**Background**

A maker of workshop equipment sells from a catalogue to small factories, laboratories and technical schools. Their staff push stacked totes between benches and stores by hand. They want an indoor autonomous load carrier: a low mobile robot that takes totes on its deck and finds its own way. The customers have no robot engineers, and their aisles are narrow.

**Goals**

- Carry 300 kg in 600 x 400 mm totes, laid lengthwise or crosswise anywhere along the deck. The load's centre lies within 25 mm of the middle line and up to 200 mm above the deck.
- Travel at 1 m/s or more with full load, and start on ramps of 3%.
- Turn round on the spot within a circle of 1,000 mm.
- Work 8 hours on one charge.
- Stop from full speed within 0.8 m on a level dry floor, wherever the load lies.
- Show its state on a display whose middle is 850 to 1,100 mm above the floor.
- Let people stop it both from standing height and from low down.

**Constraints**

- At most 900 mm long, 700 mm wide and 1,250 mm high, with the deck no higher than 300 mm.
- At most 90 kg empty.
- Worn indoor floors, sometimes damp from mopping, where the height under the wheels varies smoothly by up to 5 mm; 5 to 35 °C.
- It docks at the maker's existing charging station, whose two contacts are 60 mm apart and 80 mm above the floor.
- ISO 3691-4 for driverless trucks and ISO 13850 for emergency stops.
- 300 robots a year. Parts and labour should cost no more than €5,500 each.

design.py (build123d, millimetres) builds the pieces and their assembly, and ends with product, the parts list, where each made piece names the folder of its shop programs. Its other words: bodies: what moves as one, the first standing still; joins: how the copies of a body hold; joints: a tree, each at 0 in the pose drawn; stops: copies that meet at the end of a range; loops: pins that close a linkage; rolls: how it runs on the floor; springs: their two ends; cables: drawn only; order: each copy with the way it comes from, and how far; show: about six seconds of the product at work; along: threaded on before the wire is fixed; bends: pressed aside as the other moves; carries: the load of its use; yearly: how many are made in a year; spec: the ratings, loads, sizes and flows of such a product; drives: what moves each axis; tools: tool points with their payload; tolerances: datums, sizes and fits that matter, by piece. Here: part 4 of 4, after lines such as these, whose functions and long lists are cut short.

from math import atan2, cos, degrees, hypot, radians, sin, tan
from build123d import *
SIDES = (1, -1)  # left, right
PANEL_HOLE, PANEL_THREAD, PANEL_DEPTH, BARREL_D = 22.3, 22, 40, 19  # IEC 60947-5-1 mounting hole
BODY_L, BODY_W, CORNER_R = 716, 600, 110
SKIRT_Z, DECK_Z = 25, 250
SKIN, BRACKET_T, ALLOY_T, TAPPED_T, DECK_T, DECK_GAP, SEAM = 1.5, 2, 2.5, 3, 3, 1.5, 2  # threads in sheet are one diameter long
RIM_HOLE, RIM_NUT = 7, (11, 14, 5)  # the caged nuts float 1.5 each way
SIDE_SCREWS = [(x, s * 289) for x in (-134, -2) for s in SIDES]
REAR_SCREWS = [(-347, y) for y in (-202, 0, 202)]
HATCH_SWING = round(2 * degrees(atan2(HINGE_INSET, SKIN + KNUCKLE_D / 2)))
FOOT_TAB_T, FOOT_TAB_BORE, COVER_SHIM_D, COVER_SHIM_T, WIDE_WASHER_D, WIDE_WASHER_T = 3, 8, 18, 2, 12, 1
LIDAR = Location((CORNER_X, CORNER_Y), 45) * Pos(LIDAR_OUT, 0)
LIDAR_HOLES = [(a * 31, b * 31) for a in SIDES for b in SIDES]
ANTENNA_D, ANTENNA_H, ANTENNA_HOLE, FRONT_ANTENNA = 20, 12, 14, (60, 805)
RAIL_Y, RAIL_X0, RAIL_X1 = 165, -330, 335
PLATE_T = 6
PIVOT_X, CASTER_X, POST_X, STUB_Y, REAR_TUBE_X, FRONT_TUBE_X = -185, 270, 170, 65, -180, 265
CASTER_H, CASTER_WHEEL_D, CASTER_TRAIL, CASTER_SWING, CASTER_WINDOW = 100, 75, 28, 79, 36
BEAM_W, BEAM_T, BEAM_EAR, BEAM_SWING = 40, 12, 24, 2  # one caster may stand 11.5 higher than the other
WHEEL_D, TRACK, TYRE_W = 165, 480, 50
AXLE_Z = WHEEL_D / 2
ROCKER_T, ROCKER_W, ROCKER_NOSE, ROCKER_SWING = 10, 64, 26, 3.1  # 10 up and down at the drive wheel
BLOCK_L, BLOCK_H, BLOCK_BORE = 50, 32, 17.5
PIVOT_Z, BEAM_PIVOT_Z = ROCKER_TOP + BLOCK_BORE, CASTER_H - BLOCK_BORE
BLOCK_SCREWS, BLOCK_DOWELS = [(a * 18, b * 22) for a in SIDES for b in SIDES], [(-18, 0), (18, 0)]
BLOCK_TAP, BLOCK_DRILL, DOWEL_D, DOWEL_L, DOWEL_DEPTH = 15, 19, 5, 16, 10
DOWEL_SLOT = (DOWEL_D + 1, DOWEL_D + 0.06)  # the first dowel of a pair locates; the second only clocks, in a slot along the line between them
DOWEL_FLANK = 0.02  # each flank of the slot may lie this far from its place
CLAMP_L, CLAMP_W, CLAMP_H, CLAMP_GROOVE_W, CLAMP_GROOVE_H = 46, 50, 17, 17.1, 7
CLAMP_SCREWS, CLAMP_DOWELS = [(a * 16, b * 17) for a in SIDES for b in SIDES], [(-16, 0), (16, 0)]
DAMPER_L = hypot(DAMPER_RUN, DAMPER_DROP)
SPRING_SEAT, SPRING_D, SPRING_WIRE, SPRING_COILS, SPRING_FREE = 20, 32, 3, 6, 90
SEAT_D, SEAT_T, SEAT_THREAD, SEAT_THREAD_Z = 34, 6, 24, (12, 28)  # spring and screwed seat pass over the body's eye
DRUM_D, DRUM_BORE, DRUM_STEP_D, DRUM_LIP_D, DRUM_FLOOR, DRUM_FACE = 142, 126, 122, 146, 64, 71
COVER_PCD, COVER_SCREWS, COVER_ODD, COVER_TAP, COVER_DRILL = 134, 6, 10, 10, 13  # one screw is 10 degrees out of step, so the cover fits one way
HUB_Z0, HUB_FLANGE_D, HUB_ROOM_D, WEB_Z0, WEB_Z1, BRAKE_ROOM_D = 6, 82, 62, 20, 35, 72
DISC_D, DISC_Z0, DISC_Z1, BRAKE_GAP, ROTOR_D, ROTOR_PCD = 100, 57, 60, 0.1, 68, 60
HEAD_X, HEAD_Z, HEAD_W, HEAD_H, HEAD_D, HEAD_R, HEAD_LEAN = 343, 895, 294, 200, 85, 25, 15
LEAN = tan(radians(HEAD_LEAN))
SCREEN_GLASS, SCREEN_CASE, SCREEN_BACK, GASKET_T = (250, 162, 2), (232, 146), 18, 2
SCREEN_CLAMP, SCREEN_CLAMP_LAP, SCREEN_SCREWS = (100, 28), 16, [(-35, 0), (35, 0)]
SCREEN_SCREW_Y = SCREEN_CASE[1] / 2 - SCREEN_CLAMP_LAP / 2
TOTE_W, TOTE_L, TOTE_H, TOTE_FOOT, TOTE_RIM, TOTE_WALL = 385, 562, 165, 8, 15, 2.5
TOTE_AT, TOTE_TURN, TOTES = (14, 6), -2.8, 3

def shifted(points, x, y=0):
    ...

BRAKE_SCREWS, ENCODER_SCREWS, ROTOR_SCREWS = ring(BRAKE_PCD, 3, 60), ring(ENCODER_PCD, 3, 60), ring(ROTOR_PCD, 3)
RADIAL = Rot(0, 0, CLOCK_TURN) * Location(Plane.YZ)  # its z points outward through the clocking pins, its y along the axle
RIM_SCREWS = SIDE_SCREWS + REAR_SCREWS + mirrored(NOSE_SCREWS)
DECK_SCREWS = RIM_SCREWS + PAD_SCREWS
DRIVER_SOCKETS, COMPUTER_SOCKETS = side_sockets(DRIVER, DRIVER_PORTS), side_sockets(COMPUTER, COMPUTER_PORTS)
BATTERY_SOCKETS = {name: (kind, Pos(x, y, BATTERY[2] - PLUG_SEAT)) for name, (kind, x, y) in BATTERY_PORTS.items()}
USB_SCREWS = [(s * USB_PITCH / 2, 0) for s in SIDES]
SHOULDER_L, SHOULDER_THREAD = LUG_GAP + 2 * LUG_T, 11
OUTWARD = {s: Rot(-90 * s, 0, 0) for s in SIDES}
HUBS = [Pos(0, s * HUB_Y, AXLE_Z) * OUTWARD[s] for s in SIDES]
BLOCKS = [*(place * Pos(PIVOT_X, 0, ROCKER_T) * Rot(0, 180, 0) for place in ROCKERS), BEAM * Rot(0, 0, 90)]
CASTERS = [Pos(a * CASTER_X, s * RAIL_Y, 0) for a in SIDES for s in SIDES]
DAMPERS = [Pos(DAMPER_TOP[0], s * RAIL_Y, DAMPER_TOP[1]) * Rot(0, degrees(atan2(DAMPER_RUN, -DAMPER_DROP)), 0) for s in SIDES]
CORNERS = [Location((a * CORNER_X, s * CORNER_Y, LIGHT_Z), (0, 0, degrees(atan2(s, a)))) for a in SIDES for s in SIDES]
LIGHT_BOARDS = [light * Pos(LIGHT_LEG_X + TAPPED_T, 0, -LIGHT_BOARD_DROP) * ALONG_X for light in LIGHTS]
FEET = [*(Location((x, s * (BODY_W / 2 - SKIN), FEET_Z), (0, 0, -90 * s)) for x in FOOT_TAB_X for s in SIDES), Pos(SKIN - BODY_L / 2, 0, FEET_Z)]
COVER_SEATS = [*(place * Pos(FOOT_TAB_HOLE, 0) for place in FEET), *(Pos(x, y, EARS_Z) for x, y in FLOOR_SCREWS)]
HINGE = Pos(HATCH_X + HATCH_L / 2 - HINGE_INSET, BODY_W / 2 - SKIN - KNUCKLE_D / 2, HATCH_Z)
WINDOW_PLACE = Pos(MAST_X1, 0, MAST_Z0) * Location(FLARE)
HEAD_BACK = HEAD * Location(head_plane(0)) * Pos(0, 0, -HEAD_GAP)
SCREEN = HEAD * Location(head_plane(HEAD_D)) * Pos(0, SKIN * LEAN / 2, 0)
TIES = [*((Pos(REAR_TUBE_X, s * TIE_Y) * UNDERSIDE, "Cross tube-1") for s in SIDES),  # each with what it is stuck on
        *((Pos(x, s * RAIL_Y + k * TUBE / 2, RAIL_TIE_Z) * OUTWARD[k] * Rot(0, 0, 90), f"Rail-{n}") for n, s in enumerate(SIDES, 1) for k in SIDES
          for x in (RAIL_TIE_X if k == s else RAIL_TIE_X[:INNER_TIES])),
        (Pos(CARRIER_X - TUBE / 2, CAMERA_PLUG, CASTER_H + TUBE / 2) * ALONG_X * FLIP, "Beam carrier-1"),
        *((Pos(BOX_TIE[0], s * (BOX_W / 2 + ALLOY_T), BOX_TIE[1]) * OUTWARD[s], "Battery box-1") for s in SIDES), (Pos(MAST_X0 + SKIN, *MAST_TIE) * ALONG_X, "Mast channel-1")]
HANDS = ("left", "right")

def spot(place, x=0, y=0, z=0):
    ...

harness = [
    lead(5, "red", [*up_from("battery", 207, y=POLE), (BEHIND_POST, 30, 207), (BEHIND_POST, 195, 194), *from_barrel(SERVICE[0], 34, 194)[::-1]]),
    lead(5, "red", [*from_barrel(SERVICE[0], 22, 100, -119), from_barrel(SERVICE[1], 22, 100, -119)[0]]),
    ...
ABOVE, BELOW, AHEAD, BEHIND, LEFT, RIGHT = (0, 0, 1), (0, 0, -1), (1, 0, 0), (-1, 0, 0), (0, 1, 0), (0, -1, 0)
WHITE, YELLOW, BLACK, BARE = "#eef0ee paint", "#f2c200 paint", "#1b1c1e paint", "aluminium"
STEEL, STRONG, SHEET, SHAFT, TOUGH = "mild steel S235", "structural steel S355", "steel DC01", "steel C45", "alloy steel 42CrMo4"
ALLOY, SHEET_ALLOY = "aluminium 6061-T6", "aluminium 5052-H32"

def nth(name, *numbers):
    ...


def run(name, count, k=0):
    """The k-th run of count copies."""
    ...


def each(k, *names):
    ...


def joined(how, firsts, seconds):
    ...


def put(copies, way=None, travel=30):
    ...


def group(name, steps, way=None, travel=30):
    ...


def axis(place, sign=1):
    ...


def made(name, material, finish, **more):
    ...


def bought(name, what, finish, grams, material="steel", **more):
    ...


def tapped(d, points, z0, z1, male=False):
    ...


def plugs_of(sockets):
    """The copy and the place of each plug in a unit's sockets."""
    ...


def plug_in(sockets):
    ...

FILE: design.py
def hub_steps(k):
    """The drum is lowered on a guide fixture, which holds it central against the magnets' pull until the bearing has found the axle."""
    out, inward, radial = axis(HUBS[k]), axis(HUBS[k], -1), axis(HUBS[k] * RADIAL)
    bearing = lambda n: nth("Inner ring", 2 * k + n) + nth("Outer ring", 2 * k + n)
    stator_pin, drum_pin, cover_pin = run("Clock pin", 3, k)
    return [put(each(k, "Axle")), put(each(k, "Key", "Slot grommet"), AHEAD, 10), put(each(k, "Axle grommet"), inward, 10),
            *group(f"{HANDS[k]} stator", [put(each(k, "Stator hub")), put([stator_pin], radial, 10), put(each(k, "Stator", "Winding"), out, 45),
                                          put(each(k, "Brake", "Brake rotor"), out), put(run("Brake screw", 3, k), inward, 35)], out, 75),
            put(each(k, "Circlip") + nth("Bearing shim", 2 * k + 2), out, 45), put(nth("Bearing shim", 2 * k + 1), inward, 85),
            put(each(k, "Encoder board"), inward, 100), put(run("Encoder screw", 3, k), inward, 100),
            *group(f"{HANDS[k]} drum", [put(each(k, "Drum")), put([drum_pin], radial, 12), put(each(k, "Tyre"), inward, 55), put(bearing(2), inward, 80),
                                        put(each(k, "Magnet ring"), inward, 45)], out, 80), put(run("Rotor screw", 3, k), out),
            *group(f"{HANDS[k]} cover", [put(each(k, "Hub cover")), put([cover_pin], out), put(bearing(1), out), put(each(k, "Encoder ring"), out), put(each(k, "Shaft seal"), inward)], inward, 85),
            put(run("Cover screw", COVER_SCREWS, k), inward, 90)]


def caster_steps(k):
    return [put(each(k, "Caster plate", "Caster fork", "Caster wheels"), BELOW, 110), put(run("Caster screw", 4, k), BELOW, 120)]


def block_steps(k, name):
    """A pivot block's dowels, then the block with its bushes."""
    way, bore = axis(BLOCKS[k], -1), BLOCKS[k] * OUTWARD[1]
    bushes = [put([bush], axis(bore, s)) for bush, s in zip(run("Pivot bush", 2, k), SIDES)]
    return [put(run("Dowel", 2, k + 2), way), *group(f"{name} block", [put(each(k, "Pivot block")), *bushes], way)]


def rocker_steps(k):
    """The spring goes over the eye of the whole damper, and is held down in a press while the seat is screwed on behind it."""
    out, inward, over_eye = axis(HUBS[k]), axis(HUBS[k], -1), axis(DAMPERS[k], -1)
    return [put(each(k, "Rocker")), put(run("Damper lug", 2, k), ABOVE), put(run("Dowel", 2, k), BELOW), *block_steps(k, HANDS[k]), put(run("Block screw", 4, k), BELOW, 50),
            *group(f"{HANDS[k]} damper", [put(each(k, "Damper body", "Damper rod")), put(each(k, "Damper spring"), over_eye, 100), put(each(k, "Damper seat"), over_eye, 35)], ABOVE),
            put(each(k, "Shoulder screw"), out, 70), put(each(k, "Lock nut"), inward, 40), put(nth("Axle clamp", 2 * k + 1), BELOW, 40),
            *group(f"{HANDS[k]} drive", hub_steps(k), BELOW, 110), put(nth("Axle clamp", 2 * k + 2), BELOW, 90), put(run("Clamp screw", 4, k), BELOW, 120), *caster_steps(k + 2)]


def tie_steps(*seats):
    """The ties that are stuck on these copies, those on one face in one step."""
    ways = {}
    for n, (place, on) in enumerate(TIES, 1):
        if on in seats:
            ways.setdefault((on, axis(place)), []).append(f"Cable tie-{n}")
    return [put(copies, way, 20) for (_, way), copies in ways.items()]


frame_steps = [put(["Base plate-1"]), put(run("Pivot cheek", 4) + run("Stub", 2) + run("Front post", 2), ABOVE), put(run("Pivot cap", 4) + run("Caster arm", 2), ABOVE, 50),
               put(["Beam carrier-1", *run("Beam cheek", 2), *run("Rear post", 2)], ABOVE, 120), put(nth("Deck pad", 7, 8, 9, 10), ABOVE, 120),
               put(run("Rail", 2), ABOVE), put(run("Cross tube", 2), ABOVE, 40), put(["Mast plate-1", *run("Deck pad", 6)], ABOVE), put(run("Damper lug", 4, 1), BELOW, 20)]
beam_steps = [put(["Caster beam-1"]), *block_steps(2, "beam"), put(run("Beam screw", 4), ABOVE)]
tray_steps = [put(["Tray-1"]), put(run("Tray nut", 4) + run("Standoff", 8), BELOW), put(["Servo driver-1"], ABOVE, 50), put(run("Unit screw", 4), ABOVE, 60),
              put(["Power board-1", "Control board-1"], ABOVE, 50), put(run("Board screw", 8), ABOVE, 60), *plug_in(DRIVER_SOCKETS)]
computer_steps = [put(["Computer stand-1"]), put(run("Tray nut", 4, 1), LEFT), put(["Computer-1"], RIGHT, 50), put(run("Unit screw", 4, 1), RIGHT, 60), *plug_in(COMPUTER_SOCKETS)]
SHELL_NUTS = run("Rim nut", len(SIDE_SCREWS + REAR_SCREWS))
NOSE_NUTS = run("Rim nut", len(RIM_SCREWS))[len(SHELL_NUTS):]
shell_steps = [put(["Shell-1"]), put(["Hatch frame-1", *run("Hinge knuckle", 2)], RIGHT), put(["Stop cup-1"], LEFT, 45), put(["Stop cup-2"], RIGHT, 45), put(run("Shell foot", len(FEET)), BELOW),
               *group("rim", [put(["Shell rim-1"]), put(SHELL_NUTS, BELOW)], ABOVE), put(run("Camera standoff", 2), BEHIND), put(run("Hatch magnet", 2), LEFT),
               *group("hatch", [put(["Hatch-1"]), put(run("Hinge knuckle", 2, 1), RIGHT)], LEFT),
               {"put": run("Hinge pin", 2), "path": [[0, 0, 36], [0, -40, 0]]}, put(run("Pin clip", 2), RIGHT),
               *(put(each(k, "Light lens"), tuple(-CORNERS[k].x_axis.direction)) for k in (2, 3)), put(["Front window-1", "Antenna-2"], BEHIND),
               put(["Stop switch-2", "Side mushroom-1"], LEFT, 85), put(["Reset button-1"], LEFT, 45), put(nth("Panel nut", 3, 4), RIGHT, 45),
               put(["Stop switch-3", "Side mushroom-2"], RIGHT, 85), put(["Panel nut-9"], LEFT, 45),
               *group("dock", [put(["Charge block-1"]), put(run("Charge contact", 2), BEHIND), put(run("Terminal screw", 2), BEHIND), put(run("Terminal nut", 2), AHEAD),
                               put(run("Cable lug", 2), AHEAD), put(run("Terminal nut", 2, 1), AHEAD)], AHEAD),
               put(run("Dock screw", 4), BEHIND), put(run("Dock nut", 4), AHEAD),
               put(["Rear window-1"], BEHIND), put(["Depth camera-3"], AHEAD), put(run("Camera screw", 2, 2), AHEAD)]
nose_steps = [put(["Lower nose band-1"]), put(["Slot floor-1"], ABOVE), put(["Slot wall-1"], ABOVE), put(["Slot roof-1"], ABOVE), put(["Upper nose band-1"], ABOVE),
              *(step for k, hand in enumerate(HANDS) for step in group(f"{hand} nose rim", [put(each(k, "Nose rim")), put(NOSE_NUTS[k::2], BELOW)], ABOVE)),
              *(put(each(k, "Light lens"), tuple(-CORNERS[k].x_axis.direction), 160) for k in (0, 1)),
              put(["Lidar grommet-1"], AHEAD, 170), put(["Lidar-1"], tuple(LIDAR.x_axis.direction), 120), put(run("Lidar screw", 4), BELOW, 60)]
deck_steps = [put(["Deck-1"]),
              *(step for k in range(4) for step in group(f"light {k + 1}", [put(each(k, "Light bracket")), put(each(k, "Light board"), axis(LIGHT_BOARDS[k]), 40),
                                                                           put(run("Light board screw", 2, k), axis(LIGHT_BOARDS[k]), 40)], BELOW)),
              put(run("Light screw", 8), ABOVE)]
mast_steps = [put(["Mast channel-1"]), put(["Camera shelf-1"], axis(WINDOW_PLACE), 50), put(["Mast front-1"], AHEAD, 80), put(["Mast foot-1"], BELOW), put(run("Gusset", 3), BEHIND),
              put(["Head back-1"], BEHIND, 50), put(["Grommet-1"], BELOW), put(["Antenna-1"], AHEAD),
              put(["Depth camera-2"], axis(WINDOW_PLACE), 40), put(nth("Camera screw", 3, 4), axis(WINDOW_PLACE), 40), put(["Mast window-1"], axis(WINDOW_PLACE)),
              {"put": ["USB socket-1"], "path": [[6, 0, 0], [0, 0, 60], [80, 0, 0]]}, put(run("USB screw", 2), BEHIND), put(nth("Cable tie", len(TIES)), AHEAD, 115)]
head_steps = [put(["Head band-1"]), put(["Head face-1"], AHEAD), put(["Head frame-1"], BEHIND),
              *({"put": each(k, "Speaker"), "path": [[0, -s * 60, 0], [-130, 0, 0]]} for k, s in enumerate(SIDES)),
              put(["Stop ring-1"], ABOVE), put(["Stop switch-1", "Stop mushroom-1"], ABOVE, 45), put(["Buzzer-1"], ABOVE, 45), {"put": nth("Panel nut", 1, 2), "path": [[0, 0, -45], [-70, 0, 0]]},
              put(["Screen gasket-1"], axis(SCREEN)), put(["Screen-1"], axis(SCREEN)),
              *({"put": each(k, "Screen clamp"), "path": [[25 * v for v in axis(SCREEN, -1)], [s * 40 * LEAN, 0, -s * 40], [-90, 0, 0]]} for k, s in enumerate(SIDES)),
              put(run("Screen screw", 4), axis(SCREEN, -1), 90)]

bodies = {"frame": ["Base plate-1"], "hatch": ["Hatch-1", *run("Hinge knuckle", 2, 1)],
          "caster beam": ["Caster beam-1", "Pivot block-3", *run("Pivot bush", 2, 2), *run("Dowel", 2, 4), *run("Beam screw", 4), *run("Caster plate", 2), *run("Caster screw", 8)]}

joints = [{"name": "hatch", "type": "hinge", "on": "frame", "moves": "hatch", "at": spot(HINGE), "axis": BELOW, "range": [0, HATCH_SWING], "holds_by": ["Hatch magnet-1", "Hatch-1"]},
          {"name": "caster beam", "type": "hinge", "on": "frame", "moves": "caster beam", "at": [CASTER_X, 0, BEAM_PIVOT_Z], "axis": AHEAD, "range": [-BEAM_SWING, BEAM_SWING]}]
for k, (hand, s) in enumerate(zip(HANDS, SIDES)):
    stator_pin, *wheel_pins = run("Clock pin", 3, k)
    bodies[f"{hand} rocker"] = [*each(k, "Rocker", "Pivot block", "Shoulder screw", "Lock nut", "Axle", "Key"), *each(k + 2, "Caster plate"), *run("Caster screw", 4, k + 2),
                                *each(k, "Axle grommet", "Slot grommet", "Circlip", "Stator hub", "Stator", "Winding", "Brake", "Encoder board"), stator_pin,
                                *(c for name, count in (("Damper lug", 2), ("Pivot bush", 2), ("Axle clamp", 2), ("Inner ring", 2), ("Bearing shim", 2), ("Brake screw", 3), ("Encoder screw", 3),
                                                        ("Block screw", 4), ("Dowel", 2), ("Clamp screw", 4)) for c in run(name, count, k)), *run("Dowel", 2, k + 2)]
    bodies[f"{hand} wheel"] = [*each(k, "Drum", "Tyre", "Magnet ring", "Brake rotor", "Hub cover", "Encoder ring", "Shaft seal"), *wheel_pins,
                               *run("Outer ring", 2, k), *run("Rotor screw", 3, k), *run("Cover screw", COVER_SCREWS, k)]
    bodies[f"{hand} damper"], bodies[f"{hand} damper rod"] = each(k, "Damper body", "Damper seat", "Damper spring"), each(k, "Damper rod")
    joints += [{"name": f"{hand} rocker", "type": "hinge", "on": "frame", "moves": f"{hand} rocker", "at": [PIVOT_X, s * RAIL_Y, PIVOT_Z], "axis": LEFT, "range": [-ROCKER_SWING, ROCKER_SWING]},
               {"name": f"{hand} wheel", "type": "hinge", "on": f"{hand} rocker", "moves": f"{hand} wheel", "at": [0, s * TRACK / 2, AXLE_Z], "axis": LEFT},
               {"name": f"{hand} damper", "type": "hinge", "on": "frame", "moves": f"{hand} damper", "at": spot(DAMPERS[k]), "axis": LEFT},
               {"name": f"{hand} damper rod", "type": "slide", "on": f"{hand} damper", "moves": f"{hand} damper rod", "at": spot(DAMPERS[k], z=DAMPER_L / 2), "axis": axis(DAMPERS[k]), "range": [-10, 10]}]
CASTER_NAMES = [f"{end} {hand}" for end in ("front", "rear") for hand in HANDS]
for k, (name, carrier) in enumerate(zip(CASTER_NAMES, ("caster beam", "caster beam", "left rocker", "right rocker"))):
    bodies[f"{name} swivel"], bodies[f"{name} caster"] = each(k, "Caster fork"), each(k, "Caster wheels")
    joints += [{"name": f"{name} swivel", "type": "hinge", "on": carrier, "moves": f"{name} swivel", "at": spot(CASTERS[k], z=CASTER_H - 14), "axis": ABOVE},
               {"name": f"{name} caster", "type": "hinge", "on": f"{name} swivel", "moves": f"{name} caster", "at": spot(CASTERS[k], -CASTER_TRAIL, 0, CASTER_WHEEL_D / 2), "axis": LEFT}]

SHIM_SEATS = ["Base plate-1"] * len(FEET) + nth("Deck pad", 7, 8, 9, 10)
joins = [*joined("weld", ["Base plate-1"], run("Pivot cheek", 4) + run("Stub", 2) + run("Front post", 2) + run("Beam cheek", 2)),  # MAG fillets
         *joined("weld", ["Beam carrier-1"], run("Stub", 2) + run("Front post", 2)), *joined("weld", run("Beam cheek", 2), run("Caster arm", 2)),
         *joined("weld", ["Mast plate-1"], run("Rail", 2) + ["Cross tube-2"]),
         *joined("weld", ["Shell-1"], ["Shell rim-1", "Hatch frame-1", *run("Stop cup", 2), *run("Hinge knuckle", 2), *run("Shell foot", len(FEET))]),  # TIG stitches, ground flush outside
         *joined("weld", ["Hatch-1"], run("Hinge knuckle", 2, 1)), *joined("weld", ["Shell rim-1"], SHELL_NUTS),
         *joined("weld", ["Lower nose band-1"], ["Slot floor-1", "Slot wall-1"]), *joined("weld", ["Upper nose band-1"], ["Slot wall-1", "Slot roof-1", *run("Nose rim", 2)]),
         *joined("weld", ["Slot wall-1"], ["Slot floor-1", "Slot roof-1"]),
         *joined("weld", ["Mast channel-1"], ["Mast front-1", "Mast foot-1", "Camera shelf-1", "Head back-1", *run("Gusset", 3)]),
         *joined("weld", ["Mast foot-1"], ["Mast front-1", *run("Gusset", 3)]),
         *joined("weld", ["Head band-1"], ["Head face-1", "Head frame-1"]),
         *joined("press", ["Caster beam-1"], run("Dowel", 2, 4)), *joined("press", ["Pivot block-3"], run("Pivot bush", 2, 2)),
         *joined("press", ["Tray-1"], run("Tray nut", 4) + run("Standoff", 8)), *joined("press", ["Computer stand-1"], run("Tray nut", 4, 1)), *joined("press", ["Battery box-1"], run("Box nut", 6)),
         *joined("press", ["Shell-1"], run("Camera standoff", 2)),
         *joined("press", ["Servo driver-1"], plugs_of(DRIVER_SOCKETS)), *joined("press", ["Computer-1"], plugs_of(COMPUTER_SOCKETS)),
         *joined("press", ["Battery-1"], plugs_of(BATTERY_SOCKETS)),  # the plugs' latches and coupling nuts are left out
         ["Grommet-1", "Mast foot-1", "press"], ["Lidar grommet-1", "Slot wall-1", "press"], ["Antenna-1", "Mast front-1", "snap"], ["Antenna-2", "Shell-1", "snap"],
         *joined("glue", ["Shell-1"], ["Front window-1", "Rear window-1", *nth("Light lens", 3, 4)]), *joined("glue", ["Upper nose band-1"], run("Light lens", 2)),  # acrylic transfer tape, drawn without thickness
         *joined("glue", ["Hatch frame-1"], run("Hatch magnet", 2)), *joined("glue", ["Battery clamp-1"], run("Battery foam", 2)), *joined("glue", ["Head band-1"], [*run("Speaker", 2), "Stop ring-1"]),
         *joined("glue", ["Battery box-1"], run("Battery pad", 6)), ["Mast window-1", "Mast front-1", "glue"], ["Screen gasket-1", "Head face-1", "glue"],
         *([f"Cable tie-{n}", on, "glue"] for n, (_, on) in enumerate(TIES, 1)), ["Trunk tie-1", "Cross tube-2", "glue"],
         *([f"Cover shim-{n}", on, "glue"] for n, on in enumerate(SHIM_SEATS, 1)),
         ["Tote-1", "Deck-1", "rests"], ["Tote-2", "Tote-1", "rests"], ["Tote-3", "Tote-2", "rests"], *joined("rests", run("Green wire coil", 2), ["Tote-3"]),
         *joined("rests", ["Red wire coil-1"], run("Green wire coil", 2)), ["Red wire coil-2", "Red wire coil-1", "rests"]]
for k in range(2):
    joins += [*joined("weld", run("Pivot cap", 2, k), run("Pivot cheek", 2, k)), *joined("weld", nth("Pivot cap", 2 * k + 1), each(k, "Rear post")),
              [*each(k, "Caster arm", "Stub"), "weld"], [*each(k, "Beam pad", "Caster arm"), "glue"], *joined("weld", each(k, "Nose rim"), NOSE_NUTS[k::2]),
              *joined("weld", each(k, "Front post"), run("Deck pad", 2, k + 3)), [*each(k, "Pin clip", "Hinge pin"), "snap"],
              *([pin, seat, "press"] for pin, seat in zip(run("Clock pin", 3, k), each(k, "Stator hub", "Drum", "Hub cover"))),
              *joined("weld", each(k, "Rail"), each(k, "Front post", "Rear post") + run("Cross tube", 2) + run("Damper lug", 2, k + 2) + run("Deck pad", 6)[k::2]),
              *joined("weld", each(k, "Rocker"), run("Damper lug", 2, k)), *joined("press", each(k, "Rocker"), run("Dowel", 2, k) + run("Dowel", 2, k + 2)),
              *joined("press", each(k, "Pivot block"), run("Pivot bush", 2, k)), *joined("press", each(k, "Axle"), each(k, "Stator hub", "Axle grommet", "Slot grommet")),
              *joined("press", each(k, "Axle"), run("Inner ring", 2, k)),  # a j5 push fit, shut in between shim and cover or drum
              [*each(k, "Circlip", "Axle"), "snap"], [*each(k, "Tyre", "Drum"), "glue"],  # polyurethane adhesive on the blasted drum
              *joined("press", each(k, "Hub cover"), each(k, "Shaft seal") + nth("Outer ring", 2 * k + 1)), *joined("press", each(k, "Drum"), nth("Outer ring", 2 * k + 2)),
              [*each(k, "Stator", "Stator hub"), "glue"], [*each(k, "Magnet ring", "Drum"), "glue"], [*each(k, "Encoder ring", "Hub cover"), "glue"]]  # retaining compound

CASTER = "twin-wheel swivel caster 75 mm, 200 kg, crowned polyurethane wheels of 70 Shore D, double race, plate 100 x 85, holes 80 x 60"
DAMPER = "oil damper 95 mm shut and 116 mm out, eye to eye, with one fixed spring seat and an M24 x 1 body"
WASHER_SCREW = "button head screw M4 x 12 with captive 12 mm washer, ISO 10644"
BRAKE = "spring-applied flat brake 110 mm, 24 N m, 24 V 20 W"
MOTOR = "frameless outer-rotor motor 126 x 32, 27 slots, 30 poles, 36 V 300 W"
STOP = "emergency stop button 22 mm, turn to release, 2 NC, 24 V 3 A"
PANEL = tapped(PANEL_THREAD, [(0, 0)], 0, -16, male=True)
# The damper seats and the screws on hubs, rockers, beam, casters and mast take threadlocker, which also seals the rotor screws; the clamp screws are tightened to 5 N m.
STANDARD = {"ISO4762 M4x12": ["Cover screw"], "ISO4762 M4x20": ["Brake screw"], "ISO4762 M5x10": ["Pin screw"], "ISO4762 M6x20": ["Block screw"], "ISO4762 M6x45": ["Clamp screw"],
            "ISO4762 M6x25": ["Beam screw"], "ISO4762 M8x16": ["Caster screw"], "ISO7380 M3x8": ["Stand screw"], "ISO7380 M4x6": ["Reserve screw", "Contactor screw"],
            "ISO7380 M4x8": ["Tray screw", "Unit screw", "Panel screw", "Box screw"], "STANDOFF M3x25": ["Camera standoff"],
            "ISO7380 M3x6": ["Encoder screw", "Board screw", "Camera screw", "Light board screw", "USB screw", "Head screw", "Screen screw", "Lidar screw"],
            "ISO7380 M4x16": ["Dock screw"], "ISO7380 M5x16": ["Mast screw"], "ISO10642 M3x6": ["Light screw"],
            "ISO10642 M4x12": ["Deck screw", "Rotor screw"], "ISO10642 M4x20": ["Terminal screw"], "ISO4032 M4": ["Terminal nut"], "ISO7040 M6": ["Lock nut"],
            "CLINCH M4": ["Box nut", "Tray nut"], "ISO10511 M4": ["Dock nut"], "STANDOFF M3x10": ["Standoff"], "ISO2338 5x16": ["Dowel"], "ISO2338 3x6": ["Clock pin"],
            "DIN6799 3.2": ["Pin clip"], "MAGNET 6x3": ["Hatch magnet"], "BEARING 6003": ["Inner ring", "Outer ring"]}
BRIGHT = ("Mast screw", "Head screw", "USB screw", "Light screw")
PLUG_KINDS = {"power": ("XT60 plug, 2 poles, 30 A", 4), "charge": ("XT30 plug, 2 poles, 15 A", 1), "motor": ("MR60 plug, 3 poles, 30 A", 5), "encoder": ("latching plug, 8 poles, 1.25 mm", 1),
              "signal": ("latching plug, 6 poles, 3 mm", 2), "supply": ("latching plug, 4 poles, 3 mm, 5 A", 1), "usb": ("USB A plug", 4), "video": ("HDMI plug", 5), "antenna": ("SMA plug", 3)}  # and grams
MADE = [(STEEL, BLACK, ["Base plate", "Pivot cheek", "Pivot cap", "Stub", "Beam carrier", "Caster arm", "Beam cheek", "Front post", "Rear post", "Rail", "Cross tube", "Mast plate",
                        "Deck pad", "Damper lug", "Nose rim", "Mast shim"]),
        (STRONG, BLACK, ["Rocker", "Caster beam", "Deck"]),
        (STEEL, WHITE, ["Shell rim", "Shell foot", "Hatch frame", "Hinge knuckle", "Mast foot", "Gusset", "Head frame"]),
        (STEEL, YELLOW, ["Stop cup"]),
        (SHEET, WHITE, ["Shell", "Hatch", "Mast channel", "Mast front", "Camera shelf", "Head back", "Head band", "Head face"]),
        (SHEET, BLACK, ["Lower nose band", "Upper nose band", "Slot floor", "Slot wall", "Slot roof"]),
        (SHEET, "zinc steel", ["Camera stand", "Light bracket", "Screen clamp"]),
        (ALLOY, BARE, ["Pivot block", "Axle clamp", "Stator hub", "Drum", "Hub cover"]), (SHEET_ALLOY, BARE, ["Tray", "Battery box", "Battery clamp", "Computer stand", "Service panel"]),
        (SHAFT, "blackened steel", ["Pivot pin"]), (TOUGH, "blackened steel", ["Axle"]), ("spring steel", "red paint", ["Damper spring"]),
        ("bakelite", "black plastic", ["Charge block"]), ("copper", "nickel", ["Charge contact"]),
        ("acrylic", "#c9cdd0 plastic", ["Light lens"]), ("acrylic", "#26282c plastic", ["Front window", "Mast window"]),
        ("foam", "black foam", ["Battery foam", "Battery pad", "Screen gasket"]), ("rubber NR", "black rubber", ["Beam pad"]),
        ("FR4", "green", ["Power board", "Control board", "Light board"])]

product = {
    "name": "Mast carrier mobile robot, 300 kg",
    "yearly": 300,
    "pieces": {
        **{n: v for material, finish, names in MADE for name in names for n, v in made(name, material, finish).items()},
        **made("Rear window", "acrylic", "#26282c plastic", folder="mast_window"),
        **{name: {"bought": standard, **({"finish": "zinc steel"} if name in BRIGHT else {})} for standard, names in STANDARD.items() for name in names},
        **bought("Key", "parallel key DIN 6885 A 6 x 6 x 14", "steel", 4),
        **bought("Circlip", "circlip DIN 471 22 x 1.2", "blackened steel", 2, "spring steel", flexible=True),
        **bought("Bearing shim", "shim ring 17 x 22 x 0.5", "steel", 0.6),
        **bought("Cable lug", "ring terminal DIN 46234 4-2.5", "nickel", 1, "copper"),
        **bought("Cable tie", "cable tie on adhesive mount 18 x 18", "white plastic", 1, "PA6"), **bought("Trunk tie", "cable tie on adhesive mount 19 x 19", "white plastic", 1, "PA6"),
        **bought("Pivot bush", "flanged bush 16 x 20 x 20", "bronze", 22, "sintered bronze"),
        **bought("Buffer", "rubber buffer 25 x 20 with M6 stud, 70 Shore A", "black rubber", 18, "rubber NR", threads=tapped(6, [(0, 0)], 0, PLATE_T, male=True)),
        **bought("Shoulder screw", "shoulder screw ISO 7379 8 x 20, M6", "blackened steel", 14, threads=tapped(6, [(0, 0)], -SHOULDER_L, -SHOULDER_L - SHOULDER_THREAD, male=True)),
        **bought("Damper body", DAMPER, "blackened steel", 110, threads=tapped(SEAT_THREAD, [(0, 0)], *SEAT_THREAD_Z, male=True)), **bought("Damper rod", DAMPER, "chrome", 50),
        **bought("Damper seat", "slotted spring seat nut M24 x 1, sold with the damper", "blackened steel", 20, threads=tapped(SEAT_THREAD, [(0, 0)], 0, -SEAT_T)),
        **{n: v for name in ("Shell screw", "Nose screw") for n, v in bought(name, WASHER_SCREW, "zinc steel", 2.4, threads=tapped(4, [(0, 0)], 0, WIDE_WASHER_T - 12, male=True)).items()},
        **bought("Cover shim", "self-adhesive shim washer 4.5 x 18, 0.5 to 4 thick in steps of 0.5", "zinc steel", 3.7),
        **bought("Caster plate", CASTER, "zinc steel", 500),
        **bought("Caster fork", CASTER, "zinc steel", 260), **bought("Caster wheels", CASTER, "dark grey plastic", 260, "polyurethane"),
        **bought("Stator", MOTOR, "steel", 760, "electrical steel"), **bought("Winding", MOTOR, "copper", 420, "copper"),
        **bought("Magnet ring", MOTOR, "nickel", 500),
        **bought("Tyre", "polyurethane tyre ring 165 x 50, 200 kg", "dark grey rubber", 330, "TPU"),
        **bought("Brake", BRAKE, "zinc steel", 1100, threads=tapped(4, BRAKE_SCREWS, WEB_Z1, WEB_Z1 + 8)),
        **bought("Brake rotor", BRAKE, "blackened steel", 180, threads=tapped(4, ROTOR_SCREWS, DRUM_FLOOR, DISC_Z0)),
        **bought("Encoder board", "Hall and magnetic encoder module, 1024 lines, 5 V, with potted lead", "green plastic", 18, "FR4"),
        **bought("Encoder ring", "multipole encoder magnet ring 44 x 54", "dark grey plastic", 5, "bonded ferrite"),
        **bought("Shaft seal", "radial shaft seal DIN 3760 17 x 30 x 7", "black rubber", 6, "rubber NBR"),
        **bought("Battery", "LiFePO4 battery pack 38.4 V 25 Ah with BMS protection, thermistor, charge port and CAN", "#24408c plastic", 9000, "ABS"),
        **bought("Servo driver", "dual hub servo driver 24-48 V, 2 x 15 A, 30 A peak, CAN, safe torque off", "black paint", 430, "aluminium"),
        **bought("Computer", "fanless navigation computer 12 V 20 W with six USB ports, IMU and Wi-Fi", "dark grey paint", 750, "aluminium"),
        **{n: v for kind, (what, grams) in PLUG_KINDS.items() for n, v in bought(f"{kind.capitalize()} plug", what, "black plastic", grams, "PA6").items()},
        **bought("Reserve pack", "NiMH battery pack 24 V 0.8 Ah in a flanged case, with resettable fuse", "dark grey plastic", 270, "ABS"),
        **bought("Contactor", "DC contactor 48 V 50 A with mirror contact and stud covers, coil 24 V 4 W", "black plastic", 220, "PA6-GF30"),
        **bought("Main fuse", "panel fuse holder 22 mm with fuse 58 V 30 A", "black plastic", 30, "PA6", threads=PANEL),
        **bought("Main switch", "rotary battery switch 22 mm, 48 V 40 A", "red plastic", 45, "PA6", threads=PANEL),
        **bought("Charge socket", "keyed charging socket 22 mm, 48 V 10 A", "nickel", 35, "brass", threads=PANEL),
        **bought("Release switch", "rotary switch 22 mm, 2 NO and 2 NC, 24 V 3 A", "black plastic", 35, "PA6", threads=PANEL),
        **bought("Reset button", "push button 22 mm, 2 NO, 48 V", "green plastic", 25, "PA6", threads=PANEL),
        **bought("Buzzer", "flashing buzzer 22 mm, 24 V 0.5 W", "#b01820 plastic", 22, "PC", threads=PANEL),
        **bought("Stop switch", STOP, "chrome", 45, "brass", threads=PANEL), **bought("Stop mushroom", STOP, "#e8484c plastic", 15, "PC"),
        **bought("Side mushroom", STOP, "#e8484c plastic", 12, "PC"),
        **bought("Stop ring", "self-adhesive yellow background ring 28.5 x 60 x 1 for a stop button", "#f2c200 plastic", 2.6, "PC"),
        **bought("Hinge pin", "grooved clevis pin 4 x 33", "zinc steel", 3.5),
        **bought("Rim nut", "floating weld nut M4 in its cage", "steel", 4, threads=tapped(4, [(0, 0)], 0, -RIM_NUT[2])),
        **bought("Panel nut", "panel nut M22 x 1", "nickel", 6, "brass", threads=tapped(PANEL_THREAD, [(0, 0)], 0, 4)),
        **bought("Lidar", "2D lidar 25 m, 905 nm, 5 V 2 W", "black plastic", 190, "PC", threads=tapped(3, LIDAR_HOLES, 0, 7)),
        **bought("Depth camera", "depth camera 79 x 63 deg, USB 5 V 2 W", "dark grey paint", 85, "aluminium"),
        **bought("Antenna", "snap-in dome antenna for metal panels, Wi-Fi 2.4 and 5 GHz", "black plastic", 8, "ABS"),
        **bought("Grommet", "cable grommet for a 28 mm hole", "black rubber", 4, "rubber EPDM"),
        **bought("Lidar grommet", "cable grommet for a 20 mm hole", "black rubber", 2, "rubber EPDM"),
        **bought("Axle grommet", "cable grommet for a 10 mm bore", "black rubber", 1, "rubber EPDM"),
        **bought("Slot grommet", "oval cable grommet 14 x 10", "black rubber", 1, "rubber EPDM"),
        **bought("USB socket", "panel USB A socket", "black plastic", 12, "PVC", threads=tapped(3, USB_SCREWS, 0, 8)),
        **bought("Screen", "10.1 inch touch screen with amplifier, 12 V 6 W", "#0c0c0e plastic", 650, "glass",
                 threads=tapped(3, [p for s in SIDES for p in shifted(SCREEN_SCREWS, 0, s * SCREEN_SCREW_Y)], -SKIN - SCREEN_BACK, 7 - SKIN - SCREEN_BACK)),
        **bought("Speaker", "box speaker 4 ohm 3 W", "black plastic", 70, "ABS"),
        **bought("Tote", f"stacking tote {TOTE_L} x {TOTE_W} x {TOTE_H}", "#1f45d0 plastic", 1400, "PP", prop=True),
        **bought("Red wire coil", "coil of red hook-up wire", "#d8342c plastic", 1000, "PVC", prop=True),
        **bought("Green wire coil", "coil of green hook-up wire", "#128a80 plastic", 1000, "PVC", prop=True)},
    "bodies": bodies,
    "joins": joins,
    "joints": joints,
    "stops": [*({"joint": f"{hand} rocker", "at": a * ROCKER_SWING, "between": [f"Rocker-{k + 1}", f"Buffer-{2 * k + 1 + (a > 0)}"]} for k, hand in enumerate(HANDS) for a in SIDES),
              *({"joint": "caster beam", "at": a * BEAM_SWING, "between": ["Caster beam-1", "Beam cheek-1"]} for a in SIDES),
              {"joint": "hatch", "at": 0, "between": ["Hatch-1", "Hatch frame-1"]}, {"joint": "hatch", "at": HATCH_SWING, "between": ["Hatch-1", "Shell-1"]}],
    "loops": [{"between": [f"{hand} damper rod", f"{hand} rocker"], "at": spot(place, z=DAMPER_L), "axis": LEFT} for hand, place in zip(HANDS, DAMPERS)],
    "bends": [[pad, "Caster beam-1"] for pad in run("Beam pad", 2)],
    "springs": [{"copy": f"Damper spring-{k + 1}", "from": [f"{hand} damper", spot(DAMPERS[k], z=SPRING_SEAT)], "to": [f"{hand} damper rod", spot(DAMPERS[k], z=DAMPER_L - SPRING_SEAT)]}
                for k, hand in enumerate(HANDS)],
    "drives": [{"joint": f"{hand} wheel", "by": each(k, "Stator", "Magnet ring"), "rated": 8, "peak": 24, "speed": 834, "brake": True} for k, hand in enumerate(HANDS)],
    "rolls": {"along": AHEAD, "wheels": [*([f"{hand} wheel", f"Tyre-{k + 1}"] for k, hand in enumerate(HANDS)), *([f"{name} caster", f"Caster wheels-{k + 1}"] for k, name in enumerate(CASTER_NAMES))]},
    "tools": [{"on": "Deck-1", "at": [*TOTE_AT, DECK_Z], "payload_kg": 300}],
    "carries": [{"on": ["Deck-1"], "newtons": 2943}],
    "tolerances": {"Pivot block": {"general": "ISO 2768-mK", "datums": [[0, 0, 0], [*BLOCK_DOWELS[0], -DOWEL_DEPTH / 2], [0, 0, -BLOCK_BORE]],
                                   "features": [{"at": [BLOCK_DOWELS[1][0], s * DOWEL_SLOT[1] / 2, -DOWEL_DEPTH / 2], "place": DOWEL_FLANK} for s in SIDES]},  # the dowel slot's flanks
                   "Axle clamp": {"general": "ISO 2768-mK", "datums": [[CLAMP_DOWELS[0][0], DOWEL_D, -CLAMP_H], [*CLAMP_DOWELS[0], -CLAMP_H / 2], [-CLAMP_GROOVE_W / 2, 0, -CLAMP_GROOVE_H / 2]],
                                  "features": [{"at": [CLAMP_DOWELS[1][0], s * DOWEL_SLOT[1] / 2, -CLAMP_H / 2], "place": DOWEL_FLANK} for s in SIDES]}},
    "cables": harness,
    "order": [*frame_steps, put(run("Buffer", 4), BELOW, 140), put(["Trunk tie-1"], BELOW), *tie_steps("Cross tube-1", "Rail-1", "Rail-2", "Beam carrier-1"),
              put(run("Beam pad", 2), ABOVE), {"group": "beam", "steps": beam_steps}, {"put": ["@beam"], "path": [[0, 0, 50], [140, 0, 0]]},
              put(["Pivot pin-3"], AHEAD, 130), put(["Pin screw-3"], AHEAD, 50),
              *(step for k, hand in enumerate(HANDS) for step in (
                  *group(f"{hand} rocker", rocker_steps(k), BELOW, 200), put(each(k, "Pivot pin"), axis(HUBS[k]), 190), put(each(k, "Pin screw"), axis(HUBS[k]), 110),
                  put(nth("Shoulder screw", k + 3), axis(HUBS[k]), 160), put(nth("Lock nut", k + 3), axis(HUBS[k], -1), 60), *caster_steps(k))),
              *group("battery box", [put(["Battery box-1"]), put(run("Box nut", 6), BELOW, 160), put(run("Battery pad", 6), ABOVE, 160),
                                     *tie_steps("Battery box-1")], BEHIND, 560), put(run("Box screw", 6) + ["Contactor-1", "Reserve pack-1"], ABOVE, 220),
              *group("service panel", [put(["Service panel-1"]), put(["Main fuse-1", "Main switch-1", "Charge socket-1", "Release switch-1"], LEFT, 45),
                                       put(run("Panel nut", 4, 1), RIGHT, 60)], ABOVE, 220),
              *group("front camera", [put(["Camera stand-1"]), put(["Depth camera-1"], AHEAD), put(run("Camera screw", 2), AHEAD, 40)], AHEAD, 70),
              *group("computer", computer_steps, ABOVE, 220),
              put(run("Panel screw", 4) + run("Contactor screw", 2) + run("Reserve screw", 2), ABOVE, 220), put(run("Stand screw", 2), BELOW),
              *group("tray", tray_steps, BEHIND, 240), put(run("Tray screw", 4), ABOVE, 100),
              put(["Battery-1"], ABOVE, 220), *plug_in(BATTERY_SOCKETS),
              *group("battery clamp", [put(["Battery clamp-1"]), put(run("Battery foam", 2), BELOW, 40)], ABOVE, 100), put(nth("Tray screw", 5, 6), ABOVE, 100),
              put(run("Cover shim", len(COVER_SEATS)), ABOVE, 15), *group("shell", shell_steps, ABOVE, 230), put(run("Shell screw", len(FEET)), ABOVE, 230),
              *group("nose", nose_steps, AHEAD, 220), put(run("Nose screw", 4), ABOVE, 120),
              put(["Mast shim-1"], ABOVE), *group("mast", mast_steps, ABOVE), put(run("Mast screw", 6), ABOVE),
              *group("head", head_steps, AHEAD, 150), put(run("Head screw", 5), axis(HEAD_BACK, -1)),
              {"group": "deck", "steps": deck_steps}, {"put": ["@deck"], "path": [[0, 0, 50], [-100, 0, 0]]}, put(run("Deck screw", len(DECK_SCREWS)), ABOVE),
              *(put(each(k, "Tote"), ABOVE, 20) for k in range(TOTES)), put(run("Green wire coil", 2), ABOVE, 170), *(put(each(k, "Red wire coil"), ABOVE, 170) for k in range(2))],
    "show": [{"light": True, "seconds": 1}, {"move": {"roll": 900}, "seconds": 2},
             {"move": {f"{name} swivel": 180 for name in CASTER_NAMES}, "seconds": 1},
             {"move": {"roll": 0}, "seconds": 2}],
    "spec": {"grams": 70000,
             "size": [ANTENNA_H + BODY_L / 2 + HEAD_X + HEAD_D, BODY_W + 10, 1132], "volts": 38.4, "watts": 110, "run_hours": 8},
}
